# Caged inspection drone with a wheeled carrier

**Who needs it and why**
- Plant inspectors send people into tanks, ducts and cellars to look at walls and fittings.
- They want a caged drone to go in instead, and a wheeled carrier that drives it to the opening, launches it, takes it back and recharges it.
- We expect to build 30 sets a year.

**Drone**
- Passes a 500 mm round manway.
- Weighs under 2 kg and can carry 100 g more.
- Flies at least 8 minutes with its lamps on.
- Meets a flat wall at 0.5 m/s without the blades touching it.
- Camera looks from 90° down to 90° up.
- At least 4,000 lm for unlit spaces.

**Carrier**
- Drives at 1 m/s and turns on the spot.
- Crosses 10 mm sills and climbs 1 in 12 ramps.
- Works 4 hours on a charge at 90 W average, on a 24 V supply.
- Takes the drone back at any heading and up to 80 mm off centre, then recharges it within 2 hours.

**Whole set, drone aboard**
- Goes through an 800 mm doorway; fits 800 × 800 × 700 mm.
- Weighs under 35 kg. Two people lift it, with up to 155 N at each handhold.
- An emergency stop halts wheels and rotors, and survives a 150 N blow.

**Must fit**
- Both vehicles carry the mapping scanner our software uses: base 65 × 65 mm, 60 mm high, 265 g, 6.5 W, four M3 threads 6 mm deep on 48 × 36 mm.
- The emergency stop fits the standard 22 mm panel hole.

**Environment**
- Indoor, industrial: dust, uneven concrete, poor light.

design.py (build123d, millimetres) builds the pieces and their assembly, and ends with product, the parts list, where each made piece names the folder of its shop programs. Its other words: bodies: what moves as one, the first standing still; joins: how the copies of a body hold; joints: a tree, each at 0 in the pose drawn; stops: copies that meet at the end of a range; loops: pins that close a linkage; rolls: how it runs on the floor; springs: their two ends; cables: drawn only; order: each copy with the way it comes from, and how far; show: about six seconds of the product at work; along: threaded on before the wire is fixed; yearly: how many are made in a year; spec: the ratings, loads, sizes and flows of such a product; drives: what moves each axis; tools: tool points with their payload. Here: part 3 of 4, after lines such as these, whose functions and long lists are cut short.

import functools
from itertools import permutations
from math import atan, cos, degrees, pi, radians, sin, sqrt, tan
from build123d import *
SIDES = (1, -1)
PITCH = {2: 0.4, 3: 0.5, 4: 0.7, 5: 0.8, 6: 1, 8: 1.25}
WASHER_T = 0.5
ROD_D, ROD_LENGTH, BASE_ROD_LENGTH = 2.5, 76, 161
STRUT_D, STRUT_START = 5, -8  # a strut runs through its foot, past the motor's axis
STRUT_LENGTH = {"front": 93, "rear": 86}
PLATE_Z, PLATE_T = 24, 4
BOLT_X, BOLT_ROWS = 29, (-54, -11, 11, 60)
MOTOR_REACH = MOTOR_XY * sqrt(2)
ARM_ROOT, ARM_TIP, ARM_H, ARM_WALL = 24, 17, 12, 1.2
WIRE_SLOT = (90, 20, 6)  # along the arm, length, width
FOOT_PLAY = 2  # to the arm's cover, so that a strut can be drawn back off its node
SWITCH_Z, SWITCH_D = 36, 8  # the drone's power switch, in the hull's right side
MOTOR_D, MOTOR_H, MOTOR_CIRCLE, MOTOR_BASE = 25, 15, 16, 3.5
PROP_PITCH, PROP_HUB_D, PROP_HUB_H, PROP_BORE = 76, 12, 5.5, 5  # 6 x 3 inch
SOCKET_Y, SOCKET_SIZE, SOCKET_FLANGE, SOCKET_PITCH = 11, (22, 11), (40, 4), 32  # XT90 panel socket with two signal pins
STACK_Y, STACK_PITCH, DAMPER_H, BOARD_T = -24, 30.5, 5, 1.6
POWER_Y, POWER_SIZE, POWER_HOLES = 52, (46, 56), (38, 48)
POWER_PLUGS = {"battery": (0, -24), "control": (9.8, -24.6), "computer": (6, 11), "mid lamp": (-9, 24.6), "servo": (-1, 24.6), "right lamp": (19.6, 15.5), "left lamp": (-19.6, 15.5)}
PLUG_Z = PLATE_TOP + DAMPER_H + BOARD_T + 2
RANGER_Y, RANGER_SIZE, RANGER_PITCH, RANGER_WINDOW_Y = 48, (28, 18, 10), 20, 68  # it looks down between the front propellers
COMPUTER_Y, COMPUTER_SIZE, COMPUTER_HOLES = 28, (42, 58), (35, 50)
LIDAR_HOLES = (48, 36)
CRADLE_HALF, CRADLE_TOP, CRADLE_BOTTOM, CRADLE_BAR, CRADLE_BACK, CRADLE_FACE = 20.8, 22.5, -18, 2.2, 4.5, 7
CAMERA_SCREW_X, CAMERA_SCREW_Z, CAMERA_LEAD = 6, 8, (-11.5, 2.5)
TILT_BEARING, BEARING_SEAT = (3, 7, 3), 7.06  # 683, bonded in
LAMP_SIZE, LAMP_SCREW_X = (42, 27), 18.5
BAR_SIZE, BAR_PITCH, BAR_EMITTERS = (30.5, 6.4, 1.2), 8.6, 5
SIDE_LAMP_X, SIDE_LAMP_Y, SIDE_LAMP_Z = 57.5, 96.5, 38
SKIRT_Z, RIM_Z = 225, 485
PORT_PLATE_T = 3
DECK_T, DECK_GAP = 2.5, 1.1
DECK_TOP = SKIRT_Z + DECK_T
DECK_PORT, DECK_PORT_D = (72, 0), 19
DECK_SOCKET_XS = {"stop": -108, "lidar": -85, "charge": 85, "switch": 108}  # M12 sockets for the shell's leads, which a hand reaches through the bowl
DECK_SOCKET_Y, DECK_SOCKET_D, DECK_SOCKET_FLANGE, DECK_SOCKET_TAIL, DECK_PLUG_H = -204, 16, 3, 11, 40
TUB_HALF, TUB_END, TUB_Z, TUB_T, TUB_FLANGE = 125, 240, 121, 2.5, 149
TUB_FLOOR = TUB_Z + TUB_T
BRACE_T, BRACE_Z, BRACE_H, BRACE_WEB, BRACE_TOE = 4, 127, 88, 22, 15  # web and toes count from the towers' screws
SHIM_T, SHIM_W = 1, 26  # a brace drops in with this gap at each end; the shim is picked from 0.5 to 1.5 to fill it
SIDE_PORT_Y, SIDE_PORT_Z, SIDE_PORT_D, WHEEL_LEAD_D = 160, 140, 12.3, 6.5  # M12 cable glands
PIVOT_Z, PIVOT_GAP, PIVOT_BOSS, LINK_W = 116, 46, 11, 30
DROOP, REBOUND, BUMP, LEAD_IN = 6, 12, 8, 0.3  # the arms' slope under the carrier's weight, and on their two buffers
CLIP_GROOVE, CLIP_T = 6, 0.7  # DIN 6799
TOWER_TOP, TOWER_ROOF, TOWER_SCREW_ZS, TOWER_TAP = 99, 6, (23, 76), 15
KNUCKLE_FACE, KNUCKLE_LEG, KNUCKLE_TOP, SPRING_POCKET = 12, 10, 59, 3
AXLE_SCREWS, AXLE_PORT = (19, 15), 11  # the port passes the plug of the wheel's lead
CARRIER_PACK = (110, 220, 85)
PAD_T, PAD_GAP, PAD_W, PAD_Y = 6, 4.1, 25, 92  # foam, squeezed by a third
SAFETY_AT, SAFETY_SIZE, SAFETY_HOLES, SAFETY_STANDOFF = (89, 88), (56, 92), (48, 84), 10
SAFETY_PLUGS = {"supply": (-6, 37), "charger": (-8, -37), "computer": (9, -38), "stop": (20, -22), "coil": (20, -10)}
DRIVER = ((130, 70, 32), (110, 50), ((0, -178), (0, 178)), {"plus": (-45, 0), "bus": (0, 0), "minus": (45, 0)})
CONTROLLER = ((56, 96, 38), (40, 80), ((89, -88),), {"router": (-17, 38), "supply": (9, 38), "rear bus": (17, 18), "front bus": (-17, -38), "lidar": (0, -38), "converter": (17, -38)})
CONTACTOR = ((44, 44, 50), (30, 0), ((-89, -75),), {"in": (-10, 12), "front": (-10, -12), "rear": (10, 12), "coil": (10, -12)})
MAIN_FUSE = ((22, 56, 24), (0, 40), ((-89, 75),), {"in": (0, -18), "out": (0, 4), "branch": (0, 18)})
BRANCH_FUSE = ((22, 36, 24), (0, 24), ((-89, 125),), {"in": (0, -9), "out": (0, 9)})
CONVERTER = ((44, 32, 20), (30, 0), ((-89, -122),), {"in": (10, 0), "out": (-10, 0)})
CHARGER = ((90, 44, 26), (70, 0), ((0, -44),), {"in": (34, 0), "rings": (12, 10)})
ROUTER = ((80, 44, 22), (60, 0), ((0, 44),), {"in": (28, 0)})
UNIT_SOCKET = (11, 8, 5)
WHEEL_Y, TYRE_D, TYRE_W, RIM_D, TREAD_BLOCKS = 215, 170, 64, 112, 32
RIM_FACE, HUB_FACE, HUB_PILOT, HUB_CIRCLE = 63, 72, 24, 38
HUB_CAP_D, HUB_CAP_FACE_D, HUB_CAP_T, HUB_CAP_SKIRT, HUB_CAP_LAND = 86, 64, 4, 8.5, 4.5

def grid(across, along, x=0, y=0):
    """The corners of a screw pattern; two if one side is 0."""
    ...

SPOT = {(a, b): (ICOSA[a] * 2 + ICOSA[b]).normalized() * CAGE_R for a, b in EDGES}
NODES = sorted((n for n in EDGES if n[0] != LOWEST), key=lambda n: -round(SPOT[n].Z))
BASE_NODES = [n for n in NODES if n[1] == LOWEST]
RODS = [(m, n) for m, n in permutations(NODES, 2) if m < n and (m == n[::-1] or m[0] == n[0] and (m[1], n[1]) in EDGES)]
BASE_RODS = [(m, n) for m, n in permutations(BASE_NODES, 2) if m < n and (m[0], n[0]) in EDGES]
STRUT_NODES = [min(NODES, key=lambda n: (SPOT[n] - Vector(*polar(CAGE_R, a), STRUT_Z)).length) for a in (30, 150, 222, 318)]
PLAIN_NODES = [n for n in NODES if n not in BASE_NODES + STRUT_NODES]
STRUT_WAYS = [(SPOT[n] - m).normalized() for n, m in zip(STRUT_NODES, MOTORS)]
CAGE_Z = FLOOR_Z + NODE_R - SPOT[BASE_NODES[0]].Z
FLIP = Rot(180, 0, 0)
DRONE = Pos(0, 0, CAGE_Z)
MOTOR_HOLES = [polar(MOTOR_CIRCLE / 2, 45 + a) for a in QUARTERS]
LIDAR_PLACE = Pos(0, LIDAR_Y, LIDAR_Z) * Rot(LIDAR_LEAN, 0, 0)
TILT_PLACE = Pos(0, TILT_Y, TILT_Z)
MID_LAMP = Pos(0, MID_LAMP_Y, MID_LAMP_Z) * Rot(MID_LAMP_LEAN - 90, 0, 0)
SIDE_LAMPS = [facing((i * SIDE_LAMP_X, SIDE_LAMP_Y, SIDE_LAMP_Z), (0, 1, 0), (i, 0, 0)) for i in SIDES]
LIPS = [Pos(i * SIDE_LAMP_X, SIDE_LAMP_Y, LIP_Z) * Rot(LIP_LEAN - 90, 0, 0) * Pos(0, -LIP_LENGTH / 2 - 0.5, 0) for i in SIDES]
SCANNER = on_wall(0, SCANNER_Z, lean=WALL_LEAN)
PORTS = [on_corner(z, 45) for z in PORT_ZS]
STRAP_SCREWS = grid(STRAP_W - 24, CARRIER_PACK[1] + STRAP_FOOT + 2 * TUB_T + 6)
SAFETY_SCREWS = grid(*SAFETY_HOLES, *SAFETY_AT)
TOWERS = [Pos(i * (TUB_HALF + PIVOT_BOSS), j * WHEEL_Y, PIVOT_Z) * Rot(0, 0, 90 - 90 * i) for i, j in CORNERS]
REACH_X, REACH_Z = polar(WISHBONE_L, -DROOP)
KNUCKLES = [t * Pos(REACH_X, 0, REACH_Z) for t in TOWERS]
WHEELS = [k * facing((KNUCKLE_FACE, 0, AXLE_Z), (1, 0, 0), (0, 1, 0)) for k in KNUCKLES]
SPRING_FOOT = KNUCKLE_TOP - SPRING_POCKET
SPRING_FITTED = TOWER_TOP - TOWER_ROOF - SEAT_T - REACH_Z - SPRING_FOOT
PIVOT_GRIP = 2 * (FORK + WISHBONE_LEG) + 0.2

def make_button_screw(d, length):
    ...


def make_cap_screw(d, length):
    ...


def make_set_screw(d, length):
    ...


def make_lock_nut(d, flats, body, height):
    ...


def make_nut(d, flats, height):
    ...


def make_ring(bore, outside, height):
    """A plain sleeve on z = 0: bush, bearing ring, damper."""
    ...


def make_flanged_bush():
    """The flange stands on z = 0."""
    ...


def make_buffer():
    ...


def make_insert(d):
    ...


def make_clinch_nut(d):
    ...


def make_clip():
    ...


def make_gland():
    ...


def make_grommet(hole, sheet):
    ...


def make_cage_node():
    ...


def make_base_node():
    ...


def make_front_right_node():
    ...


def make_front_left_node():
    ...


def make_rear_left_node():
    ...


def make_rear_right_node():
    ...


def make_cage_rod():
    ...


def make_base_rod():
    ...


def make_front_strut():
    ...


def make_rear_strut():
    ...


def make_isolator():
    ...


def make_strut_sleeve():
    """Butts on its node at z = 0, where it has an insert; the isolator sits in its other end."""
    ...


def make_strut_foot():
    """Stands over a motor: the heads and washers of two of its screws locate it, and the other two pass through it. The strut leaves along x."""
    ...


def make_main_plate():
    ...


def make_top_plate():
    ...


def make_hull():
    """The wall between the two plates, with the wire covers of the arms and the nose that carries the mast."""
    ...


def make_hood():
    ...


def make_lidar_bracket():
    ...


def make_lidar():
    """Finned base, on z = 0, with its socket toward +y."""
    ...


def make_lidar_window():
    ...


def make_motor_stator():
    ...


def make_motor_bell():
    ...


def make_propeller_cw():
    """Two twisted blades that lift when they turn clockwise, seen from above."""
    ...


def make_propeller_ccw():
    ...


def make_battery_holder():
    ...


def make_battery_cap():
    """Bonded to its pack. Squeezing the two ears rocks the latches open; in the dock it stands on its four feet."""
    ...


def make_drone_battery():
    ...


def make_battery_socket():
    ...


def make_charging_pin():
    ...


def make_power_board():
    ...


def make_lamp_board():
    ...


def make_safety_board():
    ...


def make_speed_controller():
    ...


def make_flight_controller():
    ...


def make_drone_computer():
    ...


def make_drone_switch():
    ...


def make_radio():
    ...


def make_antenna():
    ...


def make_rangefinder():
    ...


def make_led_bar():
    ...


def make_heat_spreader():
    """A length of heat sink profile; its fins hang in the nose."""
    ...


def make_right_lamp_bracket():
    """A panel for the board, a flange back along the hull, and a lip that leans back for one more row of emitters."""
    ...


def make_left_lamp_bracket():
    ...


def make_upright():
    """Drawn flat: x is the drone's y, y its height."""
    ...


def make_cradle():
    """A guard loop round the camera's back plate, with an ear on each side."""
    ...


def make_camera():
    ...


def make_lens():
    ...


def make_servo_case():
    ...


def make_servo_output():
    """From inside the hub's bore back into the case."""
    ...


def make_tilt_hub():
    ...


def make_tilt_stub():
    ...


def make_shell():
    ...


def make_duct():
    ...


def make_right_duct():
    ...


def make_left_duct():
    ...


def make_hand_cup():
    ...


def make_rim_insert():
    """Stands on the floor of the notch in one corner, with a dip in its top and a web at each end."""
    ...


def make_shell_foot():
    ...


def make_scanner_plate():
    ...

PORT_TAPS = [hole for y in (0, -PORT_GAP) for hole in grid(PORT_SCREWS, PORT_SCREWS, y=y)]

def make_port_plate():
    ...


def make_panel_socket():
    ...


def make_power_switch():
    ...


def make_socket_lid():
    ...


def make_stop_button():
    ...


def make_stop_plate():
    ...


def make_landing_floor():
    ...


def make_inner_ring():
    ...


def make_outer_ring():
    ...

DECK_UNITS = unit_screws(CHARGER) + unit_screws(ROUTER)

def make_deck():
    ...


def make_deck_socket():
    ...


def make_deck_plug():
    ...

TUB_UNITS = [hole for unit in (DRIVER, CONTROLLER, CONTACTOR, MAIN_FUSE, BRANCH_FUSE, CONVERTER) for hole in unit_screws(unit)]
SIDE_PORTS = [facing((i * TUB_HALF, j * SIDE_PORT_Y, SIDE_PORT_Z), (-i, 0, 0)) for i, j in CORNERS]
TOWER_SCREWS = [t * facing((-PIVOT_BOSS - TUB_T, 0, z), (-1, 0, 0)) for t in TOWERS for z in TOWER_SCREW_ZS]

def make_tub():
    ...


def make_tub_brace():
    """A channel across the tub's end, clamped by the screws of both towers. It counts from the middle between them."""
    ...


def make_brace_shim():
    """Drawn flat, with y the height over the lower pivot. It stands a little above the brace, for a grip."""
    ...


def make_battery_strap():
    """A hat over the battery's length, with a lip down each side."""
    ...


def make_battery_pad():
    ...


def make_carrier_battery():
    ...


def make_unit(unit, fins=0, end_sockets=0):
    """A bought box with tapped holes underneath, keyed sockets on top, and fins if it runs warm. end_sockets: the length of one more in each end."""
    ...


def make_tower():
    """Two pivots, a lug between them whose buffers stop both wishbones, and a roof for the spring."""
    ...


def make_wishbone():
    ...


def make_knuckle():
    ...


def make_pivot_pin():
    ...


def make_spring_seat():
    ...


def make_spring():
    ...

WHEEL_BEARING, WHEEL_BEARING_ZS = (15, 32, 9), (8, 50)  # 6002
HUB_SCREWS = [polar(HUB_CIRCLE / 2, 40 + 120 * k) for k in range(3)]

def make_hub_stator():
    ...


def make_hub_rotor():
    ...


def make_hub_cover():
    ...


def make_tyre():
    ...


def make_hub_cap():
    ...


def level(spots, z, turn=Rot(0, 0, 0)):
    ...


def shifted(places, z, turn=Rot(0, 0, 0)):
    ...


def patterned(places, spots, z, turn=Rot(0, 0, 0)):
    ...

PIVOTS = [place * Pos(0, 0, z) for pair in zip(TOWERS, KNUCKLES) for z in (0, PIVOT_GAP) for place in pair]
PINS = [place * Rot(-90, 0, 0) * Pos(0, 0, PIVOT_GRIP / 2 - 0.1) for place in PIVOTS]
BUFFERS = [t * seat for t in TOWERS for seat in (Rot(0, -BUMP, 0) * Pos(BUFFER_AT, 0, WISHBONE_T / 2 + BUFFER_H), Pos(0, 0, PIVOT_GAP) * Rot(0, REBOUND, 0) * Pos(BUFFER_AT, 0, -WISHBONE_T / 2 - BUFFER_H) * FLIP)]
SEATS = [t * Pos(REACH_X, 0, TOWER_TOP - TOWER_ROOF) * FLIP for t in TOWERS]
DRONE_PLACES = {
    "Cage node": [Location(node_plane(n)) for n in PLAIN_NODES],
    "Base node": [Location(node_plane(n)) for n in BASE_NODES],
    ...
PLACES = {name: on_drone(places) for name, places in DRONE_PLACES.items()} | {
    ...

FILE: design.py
    "Gland nut": shifted(SIDE_PORTS, TUB_T),
    "Carrier battery": [Pos(0, 0, TUB_FLOOR)],
    "Battery pad": level(grid(0, 2 * PAD_Y), TUB_FLOOR + CARRIER_PACK[2] + PAD_GAP - PAD_T),
    "Battery strap": [Pos(0, 0, TUB_FLOOR)],
    "Strap nut": level(STRAP_SCREWS, TUB_FLOOR + TUB_T),
    "Wheel driver": level(DRIVER[2], TUB_FLOOR),
    "Carrier computer": level(CONTROLLER[2], TUB_FLOOR),
    "Contactor": level(CONTACTOR[2], TUB_FLOOR),
    "Main fuse": level(MAIN_FUSE[2], TUB_FLOOR),
    "Branch fuse": level(BRANCH_FUSE[2], TUB_FLOOR),
    "Lidar converter": level(CONVERTER[2], TUB_FLOOR),
    "Unit screw, thread lock": level(TUB_UNITS + STRAP_SCREWS, TUB_Z, FLIP),
    "Deck unit screw": level(DECK_UNITS, SKIRT_Z - WASHER_T, FLIP),
    "Safety board": [Pos(*SAFETY_AT, TUB_Z + SAFETY_STANDOFF)],
    "Board standoff": level(SAFETY_SCREWS, TUB_Z),
    "Safety board screw": level(SAFETY_SCREWS, TUB_Z + SAFETY_STANDOFF + BOARD_T),
    "Suspension tower": TOWERS,
    "Tower screw, thread lock": shifted(TOWER_SCREWS, SHIM_T + BRACE_T),
    "Suspension buffer": BUFFERS,
    "Wishbone": [t * Pos(0, 0, z) * Rot(0, DROOP, 0) for t in TOWERS for z in (0, PIVOT_GAP)],
    "Knuckle": KNUCKLES,
    "Pivot bush": [place * Rot(90 * i, 0, 0) * Pos(0, 0, LINK_W / 2) for place in PIVOTS for i in SIDES],
    "Pivot pin": PINS,
    "Pivot clip": shifted(PINS, -PIVOT_GRIP - 0.05 - CLIP_T, Rot(0, 0, 90)),
    "Spring seat": SEATS,
    "Seat screw": shifted(SEATS, -TOWER_ROOF, FLIP),
    "Suspension spring": shifted(KNUCKLES, SPRING_FOOT),
    "Hub motor stator": WHEELS,
    "Hub motor rotor": WHEELS,
    "Hub motor cover": WHEELS,
    "Hub motor bearing": [place * Pos(0, 0, z) for place in WHEELS for z in WHEEL_BEARING_ZS],
    "Axle screw, thread lock": patterned(WHEELS, grid(*AXLE_SCREWS), -KNUCKLE_LEG, FLIP),
    "Tyre": shifted(WHEELS, 2 + TYRE_W / 2),
    "Hub cap": shifted(WHEELS, HUB_FACE),
    "Hub cap screw": patterned(WHEELS, HUB_SCREWS, HUB_FACE + HUB_CAP_T),
}


def copies(name, piece):
    return [place * piece for place in PLACES[name]]


if __name__ == "__main__":
    assembly = Compound(children=[
        *copies("Tub", make_tub()),  # Tub
        *copies("Tub brace", make_tub_brace()),  # Tub brace
        *copies("Brace shim", make_brace_shim()),  # Brace shim
        *copies("Cable gland", make_gland()),  # Cable gland
        *copies("Gland nut", make_nut(12, 17, 5)),  # Gland nut
        *copies("Deck", make_deck()),  # Deck
        *copies("Deck screw", make_button_screw(5, 8)),  # Deck screw
        *copies("Deck nut", make_clinch_nut(5)),  # Deck nut
        *copies("Deck grommet", make_grommet(DECK_PORT_D, DECK_T)),  # Deck grommet
        *copies("Deck socket", make_deck_socket()),  # Deck socket
        *copies("Deck socket nut", make_nut(DECK_SOCKET_D, 19, 3)),  # Deck socket nut
        *copies("Deck plug", make_deck_plug()),  # Deck plug
        *copies("Carrier battery", make_carrier_battery()),  # Carrier battery
        *copies("Battery pad", make_battery_pad()),  # Battery pad
        *copies("Battery strap", make_battery_strap()),  # Battery strap
        *copies("Strap nut", make_clinch_nut(4)),  # Strap nut
        *copies("Wheel driver", make_unit(DRIVER, 16, 50)),  # Wheel driver
        *copies("Carrier computer", make_unit(CONTROLLER, 9)),  # Carrier computer
        *copies("Contactor", make_unit(CONTACTOR)),  # Contactor
        *copies("Main fuse", make_unit(MAIN_FUSE)),  # Main fuse
        *copies("Branch fuse", make_unit(BRANCH_FUSE)),  # Branch fuse
        *copies("Lidar converter", make_unit(CONVERTER, 6)),  # Lidar converter
        *copies("Dock charger", make_unit(CHARGER, 12)),  # Dock charger
        *copies("Router", make_unit(ROUTER)),  # Router
        *copies("Unit screw, thread lock", make_button_screw(4, 8)),  # Unit screw, thread lock
        *copies("Deck unit screw", make_button_screw(4, 8)),  # Deck unit screw
        *copies("Safety board", make_safety_board()),  # Safety board
        *copies("Board standoff", make_ring(3, 4.2, SAFETY_STANDOFF)),  # Board standoff
        *copies("Safety board screw", make_button_screw(3, 6)),  # Safety board screw
        *copies("Suspension tower", make_tower()),  # Suspension tower
        *copies("Tower screw, thread lock", make_cap_screw(8, 20)),  # Tower screw, thread lock
        *copies("Suspension buffer", make_buffer()),  # Suspension buffer
        *copies("Wishbone", make_wishbone()),  # Wishbone
        *copies("Knuckle", make_knuckle()),  # Knuckle
        *copies("Pivot bush", make_flanged_bush()),  # Pivot bush
        *copies("Pivot pin", make_pivot_pin()),  # Pivot pin
        *copies("Pivot clip", make_clip()),  # Pivot clip
        *copies("Spring seat", make_spring_seat()),  # Spring seat
        *copies("Seat screw", make_button_screw(5, 16)),  # Seat screw
        *copies("Suspension spring", make_spring()),  # Suspension spring
        *copies("Hub motor stator", make_hub_stator()),  # Hub motor stator
        *copies("Hub motor rotor", make_hub_rotor()),  # Hub motor rotor
        *copies("Hub motor cover", make_hub_cover()),  # Hub motor cover
        *copies("Hub motor bearing", make_ring(WHEEL_BEARING[0] + 0.04, *WHEEL_BEARING[1:])),  # Hub motor bearing
        *copies("Axle screw, thread lock", make_cap_screw(5, 16)),  # Axle screw, thread lock
        *copies("Tyre", make_tyre()),  # Tyre
        *copies("Hub cap", make_hub_cap()),  # Hub cap
        *copies("Hub cap screw", make_button_screw(5, 10)),  # Hub cap screw
        *copies("Landing floor", make_landing_floor()),  # Landing floor
        *copies("Inner ring", make_inner_ring()),  # Inner ring
        *copies("Outer ring", make_outer_ring()),  # Outer ring
        *copies("Spring washer", make_ring(4.3, 9, WASHER_T)),  # Spring washer
        *copies("Floor screw", make_button_screw(4, 8)),  # Floor screw
        *copies("Floor nut", make_clinch_nut(4)),  # Floor nut
        *copies("Shell", make_shell()),  # Shell
        *copies("Rim insert", make_rim_insert()),  # Rim insert
        *copies("Duct", make_duct()),  # Duct
        *copies("Right duct", make_right_duct()),  # Right duct
        *copies("Left duct", make_left_duct()),  # Left duct
        *copies("Hand cup", make_hand_cup()),  # Hand cup
        *copies("Shell foot", make_shell_foot()),  # Shell foot
        *copies("Shell insert", make_insert(5)),  # Shell insert
        *copies("Shell screw", make_button_screw(5, 10)),  # Shell screw
        *copies("Scanner plate", make_scanner_plate()),  # Scanner plate
        *copies("Carrier lidar", make_lidar()),  # Carrier lidar
        *copies("Carrier lidar window", make_lidar_window()),  # Carrier lidar window
        *copies("Carrier lidar washer", make_ring(3.2, 7, WASHER_T)),  # Carrier lidar washer
        *copies("Carrier lidar screw", make_button_screw(3, 12)),  # Carrier lidar screw
        *copies("Port plate", make_port_plate()),  # Port plate
        *copies("Charging socket", make_panel_socket()),  # Charging socket
        *copies("Charging socket lid", make_socket_lid()),  # Charging socket lid
        *copies("Power switch", make_power_switch()),  # Power switch
        *copies("Power switch lid", make_socket_lid()),  # Power switch lid
        *copies("Socket screw", make_button_screw(3, 10)),  # Socket screw
        *copies("Stop button", make_stop_button()),  # Stop button
        *copies("Stop plate", make_stop_plate()),  # Stop plate
        *copies("Stop button nut", make_ring(22, 29, 6)),  # Stop button nut
        *copies("Main plate", make_main_plate()),  # Main plate
        *copies("Top plate", make_top_plate()),  # Top plate
        *copies("Hull", make_hull()),  # Hull
        *copies("Hood", make_hood()),  # Hood
        *copies("Frame bolt", make_button_screw(3, 35)),  # Frame bolt
        *copies("Frame nut", make_lock_nut(3, 5.5, 2.4, 4)),  # Frame nut
        *copies("Hull insert", make_insert(3)),  # Hull insert
        *copies("Hull screw", make_button_screw(3, 6)),  # Hull screw
        *copies("Upright screw", make_button_screw(3, 6)),  # Upright screw
        *copies("Motor stator", make_motor_stator()),  # Motor stator
        *copies("Motor bell", make_motor_bell()),  # Motor bell
        *copies("Motor bearing", make_ring(3, 7, 3)),  # Motor bearing
        *copies("Motor washer", make_ring(3.2, 7, WASHER_T)),  # Motor washer
        *copies("Motor screw, thread lock", make_button_screw(3, 8)),  # Motor screw, thread lock
        *copies("Propeller CCW", make_propeller_ccw()),  # Propeller CCW
        *copies("Propeller CW", make_propeller_cw()),  # Propeller CW
        *copies("Propeller nut", make_lock_nut(5, 8, 2.8, 4)),  # Propeller nut
        *copies("Battery holder", make_battery_holder()),  # Battery holder
        *copies("Holder insert", make_insert(3)),  # Holder insert
        *copies("Battery cap", make_battery_cap()),  # Battery cap
        *copies("Drone battery", make_drone_battery()),  # Drone battery
        *copies("Charging pin", make_charging_pin()),  # Charging pin
        *copies("Battery socket", make_battery_socket()),  # Battery socket
        *copies("Battery socket screw", make_button_screw(3, 8)),  # Battery socket screw
        *copies("Speed controller", make_speed_controller()),  # Speed controller
        *copies("Flight controller", make_flight_controller()),  # Flight controller
        *copies("Power board", make_power_board()),  # Power board
        *copies("Board damper", make_ring(3, 6, DAMPER_H)),  # Board damper
        *copies("Stack screw", make_button_screw(3, 25)),  # Stack screw
        *copies("Power board screw", make_button_screw(3, 16)),  # Power board screw
        *copies("Board nut", make_lock_nut(3, 5.5, 2.4, 4)),  # Board nut
        *copies("Drone computer", make_drone_computer()),  # Drone computer
        *copies("Computer screw", make_cap_screw(2, 6)),  # Computer screw
        *copies("Drone switch", make_drone_switch()),  # Drone switch

        *copies("Drone switch nut", make_nut(SWITCH_D, 10, 2)),  # Drone switch nut
        *copies("Radio", make_radio()),  # Radio
        *copies("Antenna", make_antenna()),  # Antenna
        *copies("Rangefinder", make_rangefinder()),  # Rangefinder
        *copies("Rangefinder screw", make_cap_screw(2, 8)),  # Rangefinder screw
        *copies("Lidar bracket", make_lidar_bracket()),  # Lidar bracket
        *copies("Lidar", make_lidar()),  # Lidar
        *copies("Lidar window", make_lidar_window()),  # Lidar window
        *copies("Lidar screw", make_button_screw(3, 6)),  # Lidar screw
        *copies("Heat spreader", make_heat_spreader()),  # Heat spreader
        *copies("Right lamp bracket", make_right_lamp_bracket()),  # Right lamp bracket
        *copies("Left lamp bracket", make_left_lamp_bracket()),  # Left lamp bracket
        *copies("Lamp board", make_lamp_board()),  # Lamp board
        *copies("LED bar", make_led_bar()),  # LED bar
        *copies("Lamp insert", make_insert(2)),  # Lamp insert
        *copies("Mid lamp screw", make_cap_screw(2, 6)),  # Mid lamp screw
        *copies("Side lamp screw", make_cap_screw(2, 5)),  # Side lamp screw
        *copies("Side lamp nut", make_nut(2, 4, 1.6)),  # Side lamp nut
        *copies("Upright", make_upright()),  # Upright
        *copies("Tilt hub", make_tilt_hub()),  # Tilt hub
        *copies("Hub set screw", make_set_screw(2, 2)),  # Hub set screw
        *copies("Tilt stub", make_tilt_stub()),  # Tilt stub
        *copies("Tilt bearing inner", make_ring(TILT_BEARING[0], 4.3, TILT_BEARING[2])),  # Tilt bearing inner
        *copies("Tilt bearing outer", make_ring(4.4, *TILT_BEARING[1:])),  # Tilt bearing outer
        *copies("Servo output", make_servo_output()),  # Servo output
        *copies("Servo case", make_servo_case()),  # Servo case
        *copies("Cradle", make_cradle()),  # Cradle
        *copies("Camera", make_camera()),  # Camera
        *copies("Lens", make_lens()),  # Lens
        *copies("Camera screw", make_cap_screw(2, 8)),  # Camera screw
        *copies("Strut foot", make_strut_foot()),  # Strut foot
        *copies("Foot screw, thread lock", make_button_screw(3, 20)),  # Foot screw, thread lock
        *copies("Front strut", make_front_strut()),  # Front strut
        *copies("Rear strut", make_rear_strut()),  # Rear strut
        *copies("Strut isolator", make_isolator()),  # Strut isolator
        *copies("Strut sleeve", make_strut_sleeve()),  # Strut sleeve
        *copies("Sleeve insert", make_insert(3)),  # Sleeve insert
        *copies("Cage screw, thread lock", make_button_screw(3, 16)),  # Cage screw, thread lock
        *copies("Front right node", make_front_right_node()),  # Front right node
        *copies("Front left node", make_front_left_node()),  # Front left node
        *copies("Rear left node", make_rear_left_node()),  # Rear left node
        *copies("Rear right node", make_rear_right_node()),  # Rear right node
        *copies("Cage node", make_cage_node()),  # Cage node
        *copies("Base node", make_base_node()),  # Base node
        *copies("Cage rod", make_cage_rod()),  # Cage rod
        *copies("Base rod", make_base_rod()),  # Base rod
    ])


# ---- The product ----
def made(name, material, finish, **more):
    return {name: {"folder": name.lower().replace(" ", "_"), "material": material, "finish": finish, **more}}


def unit(name, finish, material, grams, **more):
    return {"bought": name, "finish": finish, "material": material, "grams": grams, **more}


def carbon_rod(d, length, **more):
    return unit(f"pultruded carbon-fibre rod {d} x {length}", CARBON, "carbon fibre", round(pi * d**2 / 4 * length * 1.55e-3, 2), **more)


def fine_thread(male, d, pitch, start, end):
    return {"male": male, "d": d, "pitch": pitch, "from": [0, 0, start], "to": [0, 0, end]}


def tapped(d, starts, way, depth):
    return [{"male": False, "d": d, "pitch": PITCH[d], "from": list(start), "to": list(Vector(start) + Vector(way) * depth)} for start in starts]


def tapped_under(d, spots, depth):
    return tapped(d, [(x, y, 0) for x, y in spots], (0, 0, 1), depth)


def named(name, *numbers):
    """The names of a piece's copies: all of them, or those with these numbers."""
    return [f"{name}-{k}" for k in numbers or range(1, len(PLACES[name]) + 1)]


def place_of(copy):
    name, _, number = copy.rpartition("-")
    return PLACES[name][int(number) - 1]


def axis_of(place, way=(0, 0, 1)):
    return [round(v, 5) + 0.0 for v in (place * Pos(*way)).position - place.position]


def put(names, way=(0, 0, 1), travel=20):
    """Steps for copies that come in along one of their own axes; those from one side share a step."""
    sides = {}
    for copy in names:
        sides.setdefault(tuple(axis_of(place_of(copy), way)), []).append(copy)
    return [{"put": group, "from": list(side), "travel": travel} for side, group in sides.items()]


def bring(names, way, travel):
    return [{"put": names, "from": list(way), "travel": travel}]


def group(name, steps, way, travel):
    return [{"group": name, "steps": steps}, *bring(["@" + name], way, travel)]


def first(*names):
    return [{"put": list(names)}]


def joined(names, others, how):
    """Each copy with one other, or with its share of several."""
    return [[name, others[k * len(others) // len(names)], how] for k, name in enumerate(names)]


BLACK, CARBON, WHITE, STEEL = "#19191b plastic", "#232326 plastic", "#e2e4e3 paint", "stainless steel"
BLACK_METAL, DARK_STEEL = "#1d1d20 anodised aluminium", "blackened steel"
ALUMINIUM, SHEET = "aluminium 6061-T6", "aluminium 5052-H32"
ROTOR_MOTOR = "brushless outrunner motor 2106, 1800 KV, 14.4 V 350 W, sensorless"
HUB_MOTOR = "geared hub motor 24 V 100 W, planetary 5:1, with encoder, Hall sensors, 8 N m brake and bonded solid tyre 170 x 64"
SERVO = "metal-geared servo 5 V 0.2 N m with potentiometer"
LIDAR = "lidar scanner 360 x 59 degrees, 40 m, 9-27 V 6.5 W, Ethernet"
CAMERA = "camera 48 MP 155 degrees, 5 V 2 W"
STOP_BUTTON = "latching emergency stop button 22 mm, 2 NC, 24 V 3 A"
CHARGING_SOCKET, POWER_SWITCH = "panel socket 2 poles 29.4 V 10 A with spring lid", "latching panel switch 30 V 1 A with spring lid"
LIDAR_THREADS = tapped_under(3, grid(*LIDAR_HOLES), 6)
STRUT_NODE_NAMES = ("Front right node", "Front left node", "Rear left node", "Rear right node")
# Thread lock goes also on the screws of deck, spring seats and hub caps, and on those of the drone that have no lock nut; none goes near ABS.
SCREWS = {
    "ISO7380 M5x8": ("Deck screw",), "ISO7380 M5x10": ("Shell screw",), "ISO7380 M4x8": ("Unit screw, thread lock", "Deck unit screw", "Floor screw"), "ISO7380 M5x16": ("Seat screw",),
    "ISO4762 M8x20": ("Tower screw, thread lock",), "ISO7380 M3x12": ("Carrier lidar screw",), "ISO7380 M3x35": ("Frame bolt",), "ISO7380 M3x25": ("Stack screw",),
    "ISO7380 M3x16": ("Power board screw", "Cage screw, thread lock"), "ISO7380 M3x20": ("Foot screw, thread lock",), "ISO7380 M3x6": ("Hull screw", "Upright screw", "Lidar screw", "Safety board screw"),
    "ISO4762 M2x8": ("Rangefinder screw", "Camera screw"), "ISO4762 M2x6": ("Computer screw", "Mid lamp screw"), "ISO4762 M2x5": ("Side lamp screw",),
    "ISO7380 M3x8": ("Battery socket screw", "Motor screw, thread lock"), "ISO4032 M2": ("Side lamp nut",), "ISO4026 M2x2": ("Hub set screw",), "ISO10511 M3": ("Frame nut", "Board nut"),
}

pieces = {
    **made("Shell", "ABS", WHITE),
    **made("Landing floor", "ABS", "#c3c7c9 plastic"),
    **made("Rim insert", "PA12", WHITE),
    **made("Hand cup", "PA12", WHITE),
    **made("Shell foot", "PA12", "white plastic"),
    **{k: v for name in ("Duct", "Right duct", "Left duct") for k, v in made(name, "ASA", "#d5d8d8 plastic").items()},
    **made("Scanner plate", ALUMINIUM, "#55585c anodised aluminium"),
    **made("Port plate", ALUMINIUM, "aluminium", threads=tapped_under(3, PORT_TAPS, PORT_PLATE_T)),
    **made("Stop plate", SHEET, "aluminium"),
    **made("Inner ring", "copper", "gold"),
    **made("Outer ring", "copper", "gold"),
    **made("Deck", SHEET, "#8d9194 paint"),
    **made("Tub", SHEET, "#1d1d20 paint"),
    **made("Tub brace", SHEET, "aluminium"),
    **made("Brace shim", SHEET, "aluminium"),
    **made("Battery strap", SHEET, "aluminium"),
    **made("Battery pad", "foam", "black foam"),
    **made("Safety board", "FR4", "green plastic"),
    **made("Suspension tower", ALUMINIUM, BLACK_METAL),
    **made("Wishbone", ALUMINIUM, BLACK_METAL),
    **made("Knuckle", ALUMINIUM, BLACK_METAL),
    **made("Pivot pin", "stainless steel 303", STEEL),
    **made("Spring seat", ALUMINIUM, "aluminium"),
    **made("Suspension spring", "stainless steel 304", STEEL),
    **made("Hub cap", ALUMINIUM, "#b01e30 anodised aluminium"),
    **{k: v for name in ("Main plate", "Top plate", "Upright") for k, v in made(name, "phenolic laminate", CARBON).items()},
    # The cage needs the stiffness of pultruded carbon, which its supplier cuts to length with a wet diamond wheel.
    "Cage rod": carbon_rod(ROD_D, ROD_LENGTH, flexible=True),
    "Base rod": carbon_rod(ROD_D, BASE_ROD_LENGTH, flexible=True),
    "Front strut": carbon_rod(STRUT_D, STRUT_LENGTH["front"]),
    "Rear strut": carbon_rod(STRUT_D, STRUT_LENGTH["rear"]),
    **{k: v for name in ("Cage node", "Base node", *STRUT_NODE_NAMES) for k, v in made(name, "PA12", "#2b2b2d plastic").items()},
    **{k: v for name in ("Hull", "Hood", "Strut foot", "Strut sleeve", "Battery holder", "Battery cap", "Cradle") for k, v in made(name, "PA12", BLACK).items()},
    **{k: v for name in ("Lidar bracket", "Right lamp bracket", "Left lamp bracket") for k, v in made(name, SHEET, BLACK_METAL).items()},
    **made("Heat spreader", "aluminium 6063-T6", BLACK_METAL),
    **made("Strut isolator", "rubber EPDM", "#e3dc2a rubber"),
    **made("Tilt hub", "stainless steel 303", STEEL),
    **made("Tilt stub", "stainless steel 303", STEEL),
    **made("Lamp board", "FR4", BLACK),
    **made("Power board", "FR4", "green plastic"),
    **{name: {"bought": size, "finish": DARK_STEEL} for size, names in SCREWS.items() for name in names},
    "Hub cap screw": {"bought": "ISO7380 M5x10", "finish": STEEL},
    "Axle screw, thread lock": {"bought": "ISO4762 M5x16", "finish": STEEL},
    "Socket screw": {"bought": "ISO7380 M3x10", "finish": STEEL},
    "Spring washer": {"bought": "DIN137 M4"},
    "Carrier lidar washer": {"bought": "ISO7089 M3"},
    "Motor washer": {"bought": "ISO7089 M3"},
    "Deck nut": {"bought": "CLINCH M5"},
    "Floor nut": {"bought": "CLINCH M4"},
    "Strap nut": {"bought": "CLINCH M4"},
    "Board standoff": {"bought": "STANDOFF M3x10"},
    "Shell insert": {"bought": "INSERT M5x7"},
    "Hull insert": {"bought": "INSERT M3x4"},
    "Holder insert": {"bought": "INSERT M3x4"},
    "Sleeve insert": {"bought": "INSERT M3x4"},
    "Lamp insert": {"bought": "INSERT M2x3"},
    "Pivot clip": {"bought": "DIN6799 6"},
    "Tilt bearing inner": {"bought": "BEARING 683"},
    "Tilt bearing outer": {"bought": "BEARING 683"},
    "Pivot bush": unit("flanged polymer plain bearing 8 x 10 x 10, flange 15 x 1", "#4a4a4c plastic", "acetal (POM)", 0.55),
    "Suspension buffer": {"bought": "FOOT 10x3"},
    "Cable gland": {"bought": "GLAND M12", "finish": BLACK},
    "Gland nut": unit("gland lock nut M12x1.5", BLACK, "PA6", 1, threads=[fine_thread(False, 12, 1.5, 0, 5)]),
    "Deck grommet": unit("grommet for a 19 hole", "black rubber", "rubber EPDM", 1.2),
    "Deck socket": unit("panel socket M12 with leads, each of the four with a coding of its own, to 12 A", "nickel", "brass C360", 16,
                        threads=[fine_thread(True, DECK_SOCKET_D, 1.5, 0, -DECK_SOCKET_TAIL), fine_thread(True, 12, 1, DECK_SOCKET_FLANGE, DECK_SOCKET_FLANGE + 9)]),
    "Deck socket nut": unit("panel nut M16x1.5", "nickel", "brass C360", 3, threads=[fine_thread(False, DECK_SOCKET_D, 1.5, 0, 3)]),
    "Deck plug": unit("cable plug M12 with coupling nut, coded like its socket, to 12 A", BLACK, "PA6", 12, threads=[fine_thread(False, 12, 1, 0, 9.5)]),
    "Carrier battery": unit("lithium battery 24 V 20 Ah with protection board, thermistor, switch input and fused charging port", "#2456a6 plastic", "PVC", 3600),
    "Wheel driver": unit("twin brushless motor driver 24 V (18-36 V) 2 x 15 A, CAN, brake outputs", "aluminium", ALUMINIUM, 350, threads=tapped_under(4, grid(*DRIVER[1]), 8)),
    "Carrier computer": unit("fanless computer 9-36 V 15 W, CAN, Ethernet", "#3a3d42 paint", ALUMINIUM, 320, threads=tapped_under(4, grid(*CONTROLLER[1]), 8)),
    "Contactor": unit("contactor 24 V 50 A", BLACK, "PBT-GF30", 180, threads=tapped_under(4, grid(*CONTACTOR[1]), 8)),
    "Main fuse": unit("fuse 40 A 32 V in its holder", "#c8461e plastic", "PBT-GF30", 40, threads=tapped_under(4, grid(*MAIN_FUSE[1]), 8)),
    "Branch fuse": unit("fuse 7.5 A 32 V in its holder", "#7a4a22 plastic", "PBT-GF30", 20, threads=tapped_under(4, grid(*BRANCH_FUSE[1]), 8)),
    "Lidar converter": unit("DC-DC converter 18-36 V to 12 V 2 A", "aluminium", ALUMINIUM, 45, threads=tapped_under(4, grid(*CONVERTER[1]), 8)),
    "Dock charger": unit("charger module 18-36 V to 16.8 V 4 A", "aluminium", ALUMINIUM, 160, threads=tapped_under(4, grid(*CHARGER[1]), 8)),
    "Router": unit("radio router with Ethernet switch, 9-36 V 4 W", "#e8e8e4 plastic", "ABS", 90, threads=tapped_under(4, grid(*ROUTER[1]), 8)),
    "Hub motor stator": unit(HUB_MOTOR, "#111113 paint", "steel C45", 1050, threads=tapped_under(5, grid(*AXLE_SCREWS), 7)),
    "Hub motor rotor": unit(HUB_MOTOR, "#1c1c1e paint", "aluminium A380", 820, threads=tapped(5, [(x, y, HUB_FACE) for x, y in HUB_SCREWS], (0, 0, -1), 8)),
    "Hub motor cover": unit(HUB_MOTOR, "#b01e30 paint", "aluminium A380", 130),
    "Hub motor bearing": unit(HUB_MOTOR, STEEL, "bearing steel 100Cr6", 30),
    "Tyre": unit(HUB_MOTOR, "#2e2c2b rubber", "rubber NR", 780),
    "Carrier lidar": unit(LIDAR, "#74777c paint", "aluminium A380", 235, threads=LIDAR_THREADS),
    "Carrier lidar window": unit(LIDAR, "#10333f plastic", "PC", 30),
    "Charging socket": unit(CHARGING_SOCKET, "#9a9a94 paint", "zinc", 40),
    "Charging socket lid": unit(CHARGING_SOCKET, "#f2d21c plastic", "PA6", 3),
    "Power switch": unit(POWER_SWITCH, "#2b2b2e plastic", "PA6", 18),
    "Power switch lid": unit(POWER_SWITCH, BLACK, "PA6", 3),
    "Stop button": unit(STOP_BUTTON, "#c4141e plastic", "PA6", 40, threads=[fine_thread(True, 22, 1, 0, -14)]),
    "Stop button nut": unit("panel nut M22x1", BLACK, "PA6", 2, threads=[fine_thread(False, 22, 1, 0, 6)]),
    "Motor stator": unit(ROTOR_MOTOR, "#4a3a30 paint", "electrical steel M270-35A", 13, threads=tapped_under(3, MOTOR_HOLES, MOTOR_BASE + 0.5)),
    "Motor bell": unit(ROTOR_MOTOR, "#303034 paint", "aluminium 7075-T6", 10, threads=[{"male": True, "d": 5, "pitch": PITCH[5], "from": [0, 0, MOTOR_H + 4], "to": [0, 0, MOTOR_H + PROP_HUB_H + 5]}]),
    "Motor bearing": unit(ROTOR_MOTOR, STEEL, "bearing steel 100Cr6", 0.5),
    "Propeller CCW": unit("propeller 6 x 3 inch, two blades, anticlockwise", BLACK, "PC", 3),
    "Propeller CW": unit("propeller 6 x 3 inch, two blades, clockwise", BLACK, "PC", 3),
    "Propeller nut": unit("low lock nut M5 with nylon insert", BLACK_METAL, "aluminium 7075-T6", 0.5, threads=tapped_under(5, [(0, 0)], 4)),
    "Drone battery": unit("lithium battery 14.4 V 4.5 Ah, 70 A lasting and 140 A for 5 s, 4 x 21700 tabless, with protection board, balancer, thermistor, switch input and ideal-diode charging input", "#e6e6e2 plastic", "PVC", 310),
    "Charging pin": unit("sprung contact pin 3 x 7, stroke 2.5, 3 A", "gold", "brass C360", 0.3),
    "Battery socket": unit("panel socket XT90 with two signal pins, 90 A lasting and 120 A for seconds, with two M3 nuts in its flange", "#e0b414 plastic", "PA6", 11, threads=tapped_under(3, grid(SOCKET_PITCH, 0), SOCKET_FLANGE[1])),
    "Speed controller": unit("four-channel brushless speed controller 4 x 45 A, 3-6 cells, with capacitor", "#1c2a4a plastic", "FR4", 18),
    "Flight controller": unit("flight controller with inertial sensors, barometer and settable rotor cut-off on signal loss, 5 V 1 W", "#1c2a4a plastic", "FR4", 9),
    "Board damper": unit("silicone damper sleeve 3 x 6 x 5", "#2a62b8 rubber", "silicone", 0.12),
    "Drone computer": unit("Linux computer module with heat sink and 30 mm fan, sleep input and switched outputs, 9-20 V 10 W", "#3a3d42 paint", ALUMINIUM, 88, threads=tapped_under(2, grid(*COMPUTER_HOLES), 5)),
    "Drone switch": unit("latching push button 8 mm, 30 V 0.1 A", BLACK, "PA6", 2, threads=[fine_thread(True, SWITCH_D, 0.75, 0, -6)]),
    "Drone switch nut": unit("panel nut M8x0.75", "nickel", "brass C360", 0.6, threads=[fine_thread(False, SWITCH_D, 0.75, 0, 2)]),
    "Radio": unit("video and control radio 5 V 2 W", "aluminium", ALUMINIUM, 14),
    "Antenna": unit("stub antenna 2.4 GHz", BLACK, "TPU", 2),
    "Rangefinder": unit("downward laser rangefinder 5 V 0.5 W", BLACK, "ABS", 6, threads=tapped(2, [(x, y, 0) for x, y in grid(RANGER_PITCH, 0)], (0, 0, -1), 5.5)),
    "Lidar": unit(LIDAR, "#4c4a48 paint", "aluminium A380", 235, threads=LIDAR_THREADS),
    "Lidar window": unit(LIDAR, "#10333f plastic", "PC", 30),
    "LED bar": unit("LED bar 9 V 2.7 W, 450 lm, five emitters, with its own current regulator", "#e6df62 plastic", ALUMINIUM, 0.6),
    "Servo case": unit(SERVO, "#26262a plastic", "PA6-GF30", 12),
    "Servo output": unit(SERVO, "brass", "brass C360", 1),
    "Camera": unit(CAMERA, "#222225 paint", ALUMINIUM, 14, threads=tapped(2, [(i * CAMERA_SCREW_X, CRADLE_FACE, CAMERA_SCREW_Z) for i in SIDES], (0, 1, 0), 5.5)),
    "Lens": unit(CAMERA, "#55585e plastic", "glass", 3),
}

NODE_COPY = {**dict(zip(PLAIN_NODES, named("Cage node"))), **dict(zip(BASE_NODES, named("Base node"))), **{n: name + "-1" for n, name in zip(STRUT_NODES, STRUT_NODE_NAMES)}}
ROD_COPY = dict(zip(RODS + BASE_RODS, named("Cage rod") + named("Base rod")))
STRUT_COPIES = named("Front strut") + named("Rear strut")
PROP_COPIES = ["Propeller CCW-1", "Propeller CW-1", "Propeller CCW-2", "Propeller CW-2"]
DUCT_COPIES = named("Duct") + named("Right duct") + named("Left duct")
FOUR = (1, 2, 3, 4)
share = lambda name, k, each: named(name, *range(each * (k - 1) + 1, each * k + 1))  # the copies of a piece that belong to corner k


def bushes_in(link, k):
    """The four bushes of corner k that sit in its tower, or in its knuckle."""
    return [bush for n, bush in enumerate(share("Pivot bush", k, 8)) if n // 2 % 2 == (link == "Knuckle")]


bodies = {"carrier": ["Tub-1"], "camera": [c for name in ("Cradle", "Camera", "Lens", "Servo case", "Camera screw", "Tilt bearing outer") for c in named(name)]}
joints = [
    {"name": "flight", "type": "turn-slide", "on": "carrier", "moves": "drone", "at": [0, 0, CAGE_Z], "axis": [0, 0, 1], "range": {"slide": [0, 450], "turn": [-180, 180]}, "loose": True},
    {"name": "camera tilt", "type": "hinge", "on": "drone", "moves": "camera", "at": list((DRONE * TILT_PLACE).position), "axis": [1, 0, 0], "range": [-90, 90]},
]
drives = [{"joint": "camera tilt", "by": ["Servo case-1", "Servo output-1"], "rated": 0.08, "peak": 0.2, "speed": 300}]
loops, stops, springs = [], [], []
for k, tower, knuckle, wheel in zip(FOUR, TOWERS, KNUCKLES, WHEELS):
    lower, upper = share("Wishbone", k, 2)
    pins, clips = (share(name, k, 4) for name in ("Pivot pin", "Pivot clip"))
    lifting = axis_of(tower, (0, -1, 0))
    bodies |= {
        f"rotor {k}": [f"Motor bell-{k}", PROP_COPIES[k - 1], f"Propeller nut-{k}"],
        f"lower wishbone {k}": [lower, *pins[:2], *clips[:2]],
        f"upper wishbone {k}": [upper, *pins[2:], *clips[2:]],
        f"knuckle {k}": [f"Knuckle-{k}", f"Hub motor stator-{k}", *bushes_in("Knuckle", k), *share("Axle screw, thread lock", k, 4)],
        f"wheel {k}": [f"Hub motor rotor-{k}", f"Hub motor cover-{k}", f"Tyre-{k}", f"Hub cap-{k}", *share("Hub motor bearing", k, 2), *share("Hub cap screw", k, 3)],
    }
    joints += [
        {"name": f"rotor {k}", "type": "hinge", "on": "drone", "moves": f"rotor {k}", "at": list(place_of(f"Motor bell-{k}").position), "axis": [0, 0, 1 if k % 2 else -1]},
        {"name": f"suspension {k}", "type": "hinge", "on": "carrier", "moves": f"lower wishbone {k}", "at": list(tower.position), "axis": lifting, "range": [DROOP - REBOUND, DROOP + BUMP]},
        {"name": f"upper wishbone {k}", "type": "hinge", "on": "carrier", "moves": f"upper wishbone {k}", "at": list((tower * Pos(0, 0, PIVOT_GAP)).position), "axis": lifting},
        {"name": f"knuckle {k}", "type": "hinge", "on": f"lower wishbone {k}", "moves": f"knuckle {k}", "at": list(knuckle.position), "axis": lifting},
        {"name": f"wheel {k}", "type": "hinge", "on": f"knuckle {k}", "moves": f"wheel {k}", "at": list((wheel * Pos(0, 0, TYRE_W / 2)).position), "axis": [1, 0, 0]},
    ]
    loops += [{"between": [f"upper wishbone {k}", f"knuckle {k}"], "at": list((knuckle * Pos(0, 0, PIVOT_GAP)).position), "axis": lifting}]
    stops += [{"joint": f"suspension {k}", "at": at, "between": [arm, buffer]} for at, arm, buffer in zip((DROOP + BUMP, DROOP - REBOUND), (lower, upper), share("Suspension buffer", k, 2))]
    springs += [{"copy": f"Suspension spring-{k}", "from": [f"knuckle {k}", list((knuckle * Pos(0, 0, SPRING_FOOT)).position)], "to": ["carrier", list((knuckle * Pos(0, 0, SPRING_FOOT + SPRING_FITTED)).position)]}]
    drives += [
        {"joint": f"rotor {k}", "by": [f"Motor stator-{k}", f"Motor bell-{k}"], "rated": 0.07, "peak": 0.13, "speed": 126000},
        {"joint": f"wheel {k}", "by": [f"Hub motor stator-{k}", f"Hub motor rotor-{k}"], "rated": 3, "peak": 8, "speed": 700, "brake": True},
    ]
bodies["drone"] = [c for name in DRONE_PLACES for c in named(name) if not any(c in body for body in bodies.values())]

joins = [
    *[[ROD_COPY[r], NODE_COPY[n], "glue"] for r in ROD_COPY for n in r],
    *joined(STRUT_COPIES, named("Strut foot"), "glue"),
    *joined(STRUT_COPIES, named("Strut isolator"), "glue"),
    *joined(named("Strut isolator"), named("Strut sleeve"), "glue"),
    # The knurled inserts are melted in with a hot tip
    *joined(named("Hull insert") + named("Lamp insert"), ["Hull-1"], "press"),
    *joined(named("Holder insert"), ["Battery holder-1"], "press"),
    *joined(named("Sleeve insert"), named("Strut sleeve"), "press"),
    *joined(named("Shell insert"), named("Shell foot"), "press"),
    *joined(named("Antenna"), ["Hull-1"], "glue"),
    ["Radio-1", "Main plate-1", "glue"],  # double-sided foam tape
    *joined(named("Charging pin"), ["Drone battery-1"], "solder"),
    *joined([*named("Charging pin"), "Drone battery-1"], ["Battery cap-1"], "glue"),
    ["Battery cap-1", "Battery holder-1", "snap"],
    *joined(named("LED bar")[:9], named("Lamp board"), "solder"),
    *joined(named("LED bar")[9:], ["Right lamp bracket-1", "Left lamp bracket-1"], "glue"),
    *joined(["Tilt hub-1", "Tilt stub-1"], named("Upright"), "glue"),
    ["Tilt bearing outer-1", "Cradle-1", "glue"],
    *joined([*DUCT_COPIES, *named("Hand cup"), *named("Shell foot"), "Rim insert-1"], ["Shell-1"], "glue"),
    *joined(["Inner ring-1", "Outer ring-1"], ["Landing floor-1"], "glue"),
    *joined(named("Board standoff"), ["Tub-1"], "press"),
    *joined(named("Deck nut") + named("Floor nut"), ["Deck-1"], "press"),
    *joined(named("Strap nut"), ["Battery strap-1"], "press"),
    *joined(named("Battery pad"), ["Battery strap-1"], "glue"),
    *[[bush, f"{link}-{k}", "press"] for link in ("Suspension tower", "Knuckle") for k in FOUR for bush in bushes_in(link, k)],
    *joined(named("Pivot pin"), named("Wishbone"), "press"),
    *joined(named("Suspension buffer"), named("Suspension tower"), "glue"),
    # Each lid comes on its unit, hinged and sprung shut
    *joined(["Charging socket lid-1", "Power switch lid-1"], ["Charging socket-1", "Power switch-1"], "press"),
]

ABOVE, BELOW = (0, 0, 1), (0, 0, -1)


def corner_steps(k):
    """One corner of the running gear, built aside and bolted to the tub."""
    out = axis_of(TOWERS[k - 1], (1, 0, 0))
    pins, clips = (share(name, k, 4) for name in ("Pivot pin", "Pivot clip"))
    knuckle = first(f"Knuckle-{k}") + put(bushes_in("Knuckle", k)) + put([f"Suspension spring-{k}"]) + put([f"Spring seat-{k}"], BELOW)
    motor = [f"Hub motor stator-{k}", f"Hub motor rotor-{k}", f"Hub motor cover-{k}", f"Tyre-{k}", *share("Hub motor bearing", k, 2)]
    wheel = first(*motor) + put([f"Hub cap-{k}"]) + put(share("Hub cap screw", k, 3))
    steps = (first(f"Suspension tower-{k}") + put(bushes_in("Suspension tower", k)) + put(share("Suspension buffer", k, 2), BELOW, 10) + put(share("Wishbone", k, 2), (1, 0, 0), 70)
             + put(pins[0::2], travel=55) + group(f"knuckle {k}", knuckle, out, 50) + put(pins[1::2], travel=55) + put(clips, (-1, 0, 0)) + put([f"Seat screw-{k}"])
             + group(f"wheel {k}", wheel, out, 30) + put(share("Axle screw, thread lock", k, 4)))
    return group(f"corner {k}", steps, out, 60) + put(share("Tower screw, thread lock", k, 2))


def from_inside(names, drop):
    """Liners go up inside the shell, then out into their openings."""
    return [{"put": [c], "path": [[8 * v for v in axis_of(place_of(c), BELOW)], [0, 0, -drop]]} for c in names]


def lamp_steps(k):
    return first(f"Lamp board-{k}") + put(share("LED bar", k, 3))


def side_lamp_steps(k, bracket):
    side = axis_of(SIDE_LAMPS[k - 1], (1, 0, 0))
    steps = first(bracket) + group(f"lamp {k + 1}", lamp_steps(k + 1), (0, 1, 0), 20) + put(share("Side lamp screw", k, 2)) + put(share("Side lamp nut", k, 2), travel=10) + put([f"LED bar-{9 + k}"])
    return [{"group": f"side lamp {k}", "steps": steps}, {"put": [f"@side lamp {k}"], "path": [[2 * v for v in side], [0, 60, 0]]}] + put(share("Hull screw", k + 1, 2))


def cage_steps():
    """The cage is bonded aside, as a spare part of its own."""
    steps, there, left = first(NODE_COPY[NODES[0]]), [NODES[0]], list(ROD_COPY)
    while left:
        closing = [r for r in left if r[0] in there and r[1] in there]
        rod = (closing or [r for r in left if r[0] in there or r[1] in there])[0]
        old, new = rod if rod[0] in there else rod[::-1]
        along = (SPOT[new] - SPOT[old]).normalized()
        steps += bring([ROD_COPY[rod]], (SPOT[new] + SPOT[old]).normalized() if closing else along, 20)
        if not closing:
            steps += bring([NODE_COPY[new]], along, 20)
            there.append(new)
        left.remove(rod)
    return steps


def strut_steps(k):
    """A strut is bonded into its foot and sleeve aside. It comes in through a cell, drops between motor and node, and is screwed to both."""
    steps = (first(f"Strut sleeve-{k}") + put([f"Sleeve insert-{k}"]) + put([f"Strut isolator-{k}"], travel=25) + put([STRUT_COPIES[k - 1]], BELOW, 25)
             + put([f"Strut foot-{k}"], (-1, 0, 0), 35))
    inward = lambda by: list(STRUT_WAYS[k - 1] * -by)
    return [{"group": f"strut {k}", "steps": steps}, {"put": [f"@strut {k}"], "path": [[0, 0, 2.5], inward(FOOT_PLAY - 0.2), [0, 0, ARM_H - 2], inward(20 if k < 3 else 6), [0, 0, 30]]}]


tub_steps = (
    first("Tub-1") + put(named("Tub brace"), travel=110) + put(named("Brace shim"), (0, 1, 0), 110) + put(named("Board standoff"), BELOW) + put(named("Cable gland")) + put(named("Gland nut")) + [s for k in FOUR for s in corner_steps(k)]
    + put(["Carrier battery-1"], travel=120) + group("strap", first("Battery strap-1") + put(named("Strap nut")) + put(named("Battery pad"), BELOW, 100), ABOVE, 120)
    + put([*named("Wheel driver"), "Carrier computer-1", "Contactor-1", "Main fuse-1", "Branch fuse-1", "Lidar converter-1", "Safety board-1"], travel=120) + put(named("Unit screw, thread lock")) + put(named("Safety board screw"), travel=110)
)
deck_steps = (
    first("Deck-1") + put(named("Deck nut") + named("Floor nut")) + put(named("Deck grommet") + named("Deck socket")) + put(named("Deck socket nut"))
    + put(["Dock charger-1", "Router-1"]) + put(share("Spring washer", 2, 4)) + put(named("Deck unit screw"))
)
floor_steps = first("Landing floor-1") + put(["Inner ring-1", "Outer ring-1"], travel=60)
shell_steps = (
    first("Shell-1") + put(["Rim insert-1"], travel=70) + from_inside(named("Hand cup"), 260)
    + put(["Stop button-1"], travel=50) + put(["Stop plate-1"], travel=36) + put(["Stop button nut-1"], travel=36) + put(["Port plate-1"], BELOW)
    + [{"put": [f"{name}-1", f"{name} lid-1"], "from": axis_of(PORTS[0]), "travel": 40} for name in ("Charging socket", "Power switch")] + put(named("Socket screw"))
    + from_inside(DUCT_COPIES, 150) + put(named("Shell foot"), BELOW) + put(named("Shell insert"))
    + group("carrier lidar", first("Carrier lidar-1", "Carrier lidar window-1") + put(["Scanner plate-1"], BELOW), axis_of(SCANNER), 20)
    + put(named("Carrier lidar washer"), travel=120) + put(named("Carrier lidar screw"), travel=120)
)
cradle_steps = (
    first("Cradle-1") + put(["Tilt bearing inner-1", "Tilt bearing outer-1"], BELOW) + bring(["Camera-1", "Lens-1"], (0, 1, 0), 20)
    + bring(["Servo case-1", "Servo output-1"], (0, -1, 0), 20) + put(named("Camera screw"))
)
hull_steps = (
    first("Hull-1") + put(named("Hull insert") + named("Lamp insert") + named("Antenna") + ["Drone switch-1"]) + put(["Drone switch nut-1"], travel=12)
    + put(["Heat spreader-1"]) + group("lamp 1", lamp_steps(1), axis_of(MID_LAMP), 20) + put(named("Mid lamp screw"))
    + group("left upright", first("Upright-2") + put(["Tilt stub-1"]), (-1, 0, 0), 20) + put(share("Upright screw", 2, 2)) + group("cradle", cradle_steps, (1, 0, 0), 60)
    + group("right upright", first("Upright-1") + put(["Tilt hub-1"]), (1, 0, 0), 20) + put(share("Upright screw", 1, 2)) + put(["Hub set screw-1"], travel=40)
    + side_lamp_steps(1, "Right lamp bracket-1") + side_lamp_steps(2, "Left lamp bracket-1")
)
drone_steps = (
    first("Main plate-1") + put(["Battery socket-1", "Radio-1"]) + put(named("Battery socket screw")) + put(["Rangefinder-1"], BELOW) + put(named("Rangefinder screw"))
    + [s for k in FOUR for s in bring([f"Motor stator-{k}", f"Motor bell-{k}", *share("Motor bearing", k, 2)], BELOW, 20)]
    + put(named("Motor washer")) + put(named("Motor screw, thread lock"))
    + put(named("Stack screw") + named("Power board screw"), travel=30) + put(named("Board damper")[:8], travel=30) + put(["Speed controller-1", "Power board-1"], travel=30)
    # The wires of motors and battery are soldered before the flight controller covers their pads.
    + put(named("Board damper")[8:]) + put(["Flight controller-1"]) + put(named("Board nut"))
    # The hull brings lamps, mast, switch and antennas, whose leads are plugged while its top is open; the top plate then slides in under the uprights.
    + group("hull", hull_steps, ABOVE, 40) + group("holder", first("Battery holder-1") + put(named("Holder insert"), BELOW), BELOW, 20)
    + [{"group": "top plate", "steps": first("Top plate-1") + put(["Drone computer-1"]) + put(named("Computer screw"))}, {"put": ["@top plate"], "path": [[0, -14, 0], [0, 0, 60]]}]
    # The computer is plugged before the hood goes on, and the rear bolts are tightened before the lidar stands over them.
    + put(["Hood-1"], travel=40) + put(named("Frame bolt", 1, 2, 5, 6, 7, 8), travel=45) + put(named("Frame nut"))
    + group("lidar", first("Lidar-1", "Lidar window-1") + bring(["Lidar bracket-1"], axis_of(LIDAR_PLACE, BELOW), 20) + put(named("Lidar screw")), ABOVE, 60)
    + put(named("Frame bolt", 3, 4), travel=45) + put(share("Hull screw", 1, 2))
    # The cage goes over the nose, open base first, and is turned upright. Twelve screws take it off again.
    + [{"group": "cage", "steps": cage_steps()}, {"put": ["@cage"], "turn": {"at": [0, 0, CAGE_Z], "axis": [1, 0, 0], "angle": -90}, "path": [[0, 0, 30], [0, 280, 0]]}]
    + [s for k in FOUR for s in strut_steps(k)] + put(named("Foot screw, thread lock"), travel=40) + put(named("Cage screw, thread lock")) + put(PROP_COPIES, BELOW) + put(named("Propeller nut"))
    + group("drone battery", first("Drone battery-1") + put(named("Charging pin"), BELOW) + put(["Battery cap-1"], BELOW, 30), BELOW, 200)
)
# The deck is held open like a lid while its leads are plugged in the tub. The shell's leads are plugged through the bowl's throat, and then those of the rings, with the landing floor held tilted in the bowl's mouth.
order = (
    tub_steps + group("deck", deck_steps, ABOVE, 40) + put(named("Deck screw")) + group("shell", shell_steps, ABOVE, 200) + put(named("Shell screw"))
    + [{"put": named("Deck plug"), "path": [[0, 0, 12], [0, 70, 0], [0, 0, 260]]}]
    + group("landing floor", floor_steps, ABOVE, 260) + put(share("Spring washer", 1, 4)) + put(named("Floor screw")) + group("drone", drone_steps, ABOVE, 260)
)


def lead(d, finish, body, corners, frame=Pos(0, 0, 0), start=None, bend=3.3):
    """A cable along straight runs, bent at each corner to so many diameters; start: the body of its first end, if that is another."""
    points = [(frame * Pos(*corner)).position for corner in corners]
    ways = [(b - a).normalized() for a, b in zip(points, points[1:])]
    through = [(points[0], ways[0])]
    for corner, before, after in zip(points[1:], ways, ways[1:]):
        back = bend * d * tan(radians(before.get_angle(after) / 2))
        through += [(corner - before * back, before), (corner + after * back, after)]
    through += [(points[-1], ways[-1])]
    return {"d": d, "finish": finish, "through": [[start if start and k == 0 else body, list(point), list(way)] for k, (point, way) in enumerate(through)]}


def local(place, *point):
    return tuple((place * Pos(*point)).position)


def drone_lead(d, corners, finish="black rubber", **more):
    return lead(d, finish, "drone", corners, DRONE, **more)


def pair(corners, apart):
    """A red and a black wire, each so far to its side of the way."""
    return [drone_lead(0.8, [tuple(Vector(corner) + Vector(apart) * i) for corner in corners], finish) for i, finish in zip(SIDES, (RED, "black rubber"))]


def carrier_lead(d, corners, finish="black rubber", start=None):
    return lead(d, finish, "carrier", corners, start=start)


def power_plug(name, dx=0, dy=0, z=PLUG_Z):
    return POWER_PLUGS[name][0] + dx, POWER_Y + POWER_PLUGS[name][1] + dy, z


def over_safety_plug(name, z, dx=0):
    """The last two corners of a lead that drops onto a plug of the safety board."""
    x, y = (a + b for a, b in zip(SAFETY_AT, SAFETY_PLUGS[name]))
    return [(x + dx, y, z), (x + dx, y, TUB_Z + SAFETY_STANDOFF + 13)]


def on_unit(unit, socket, z, copy=0, dx=0):
    """The last two corners of a lead that drops from a height into a socket of a bought unit."""
    x, y = (a + b for a, b in zip(unit[2][copy], unit[3][socket]))
    foot = DECK_TOP if unit in (CHARGER, ROUTER) else TUB_FLOOR
    return [(x + dx, y, z), (x + dx, y, foot + unit[0][2] - UNIT_SOCKET[2])]


def from_unit(*words, **more):
    return on_unit(*words, **more)[::-1]


def on_deck_plug(name, z, dy=0):
    return [(DECK_SOCKET_XS[name], DECK_SOCKET_Y + dy, height) for height in (z, DECK_TOP + DECK_SOCKET_FLANGE + DECK_PLUG_H)]


def from_deck_socket(name, z, dx=0):
    return [(DECK_SOCKET_XS[name] + dx, DECK_SOCKET_Y, height) for height in (DECK_TOP - DECK_SOCKET_TAIL, z)]


def motor_wires(i, j):
    """Three wires side by side along an arm, and down through its slot."""
    wires = []
    for aside in (-MOTOR_WIRE, 0, MOTOR_WIRE):
        along = lambda s, z: (i * (s + aside) / sqrt(2), j * (s - aside) / sqrt(2), z)
        x = 14.5 + aside
        start = [(i * x, STACK_Y + 20, 33.8), along(sqrt(2) * x - aside, 33.8), along(26, 33.8), along(33, 29.5)] if j > 0 else [(i * 20, STACK_Y - 2 + aside, 33.8), along(36, 33.8), along(48, 29.5)]
        wires.append(drone_lead(MOTOR_WIRE, [*start, along(WIRE_SLOT[0] - 6, 29.5), along(WIRE_SLOT[0] + 6, PLATE_Z - 1.8), along(MOTOR_REACH - MOTOR_D / 2 + 1, PLATE_Z - 1.8)]))
    return wires


def side_lamp_leads(i, name):
    x, y, low, high = i * (SIDE_LAMP_X - LAMP_SCREW_X), SIDE_LAMP_Y + BOARD_T + 1.5, SIDE_LAMP_Z - LAMP_SIZE[1] / 2, SIDE_LAMP_Z + LAMP_SIZE[1] / 2
    plug = power_plug(name, 3 * i)
    feed = [plug, (i * BOLT_X, plug[1], PLUG_Z), (i * BOLT_X, y, PLUG_Z), (i * BOLT_X, y, low - 5), (x, y, low - 5), (x, y, low)]
    return pair(feed, (0.3, 0.3, 0.3)) + pair([(x, y, high), (x, y, high + 2.5), local(LIPS[i < 0], -i * BAR_SIZE[0] / 2, 0, 1.3)], (0.45, 0, 0))


def wheel_lead(k, i, j):
    x, z = i * (TUB_HALF + 45), TYRE_D / 2
    corners = [(i * (TUB_HALF + PIVOT_BOSS + REACH_X + KNUCKLE_FACE), j * WHEEL_Y, z), (x, j * WHEEL_Y, z), (x, j * SIDE_PORT_Y, z), (x, j * SIDE_PORT_Y, SIDE_PORT_Z), (i * (DRIVER[0][0] / 2 - UNIT_SOCKET[2]), j * SIDE_PORT_Y, SIDE_PORT_Z)]
    return carrier_lead(WHEEL_LEAD_D, corners, start=f"knuckle {k}")
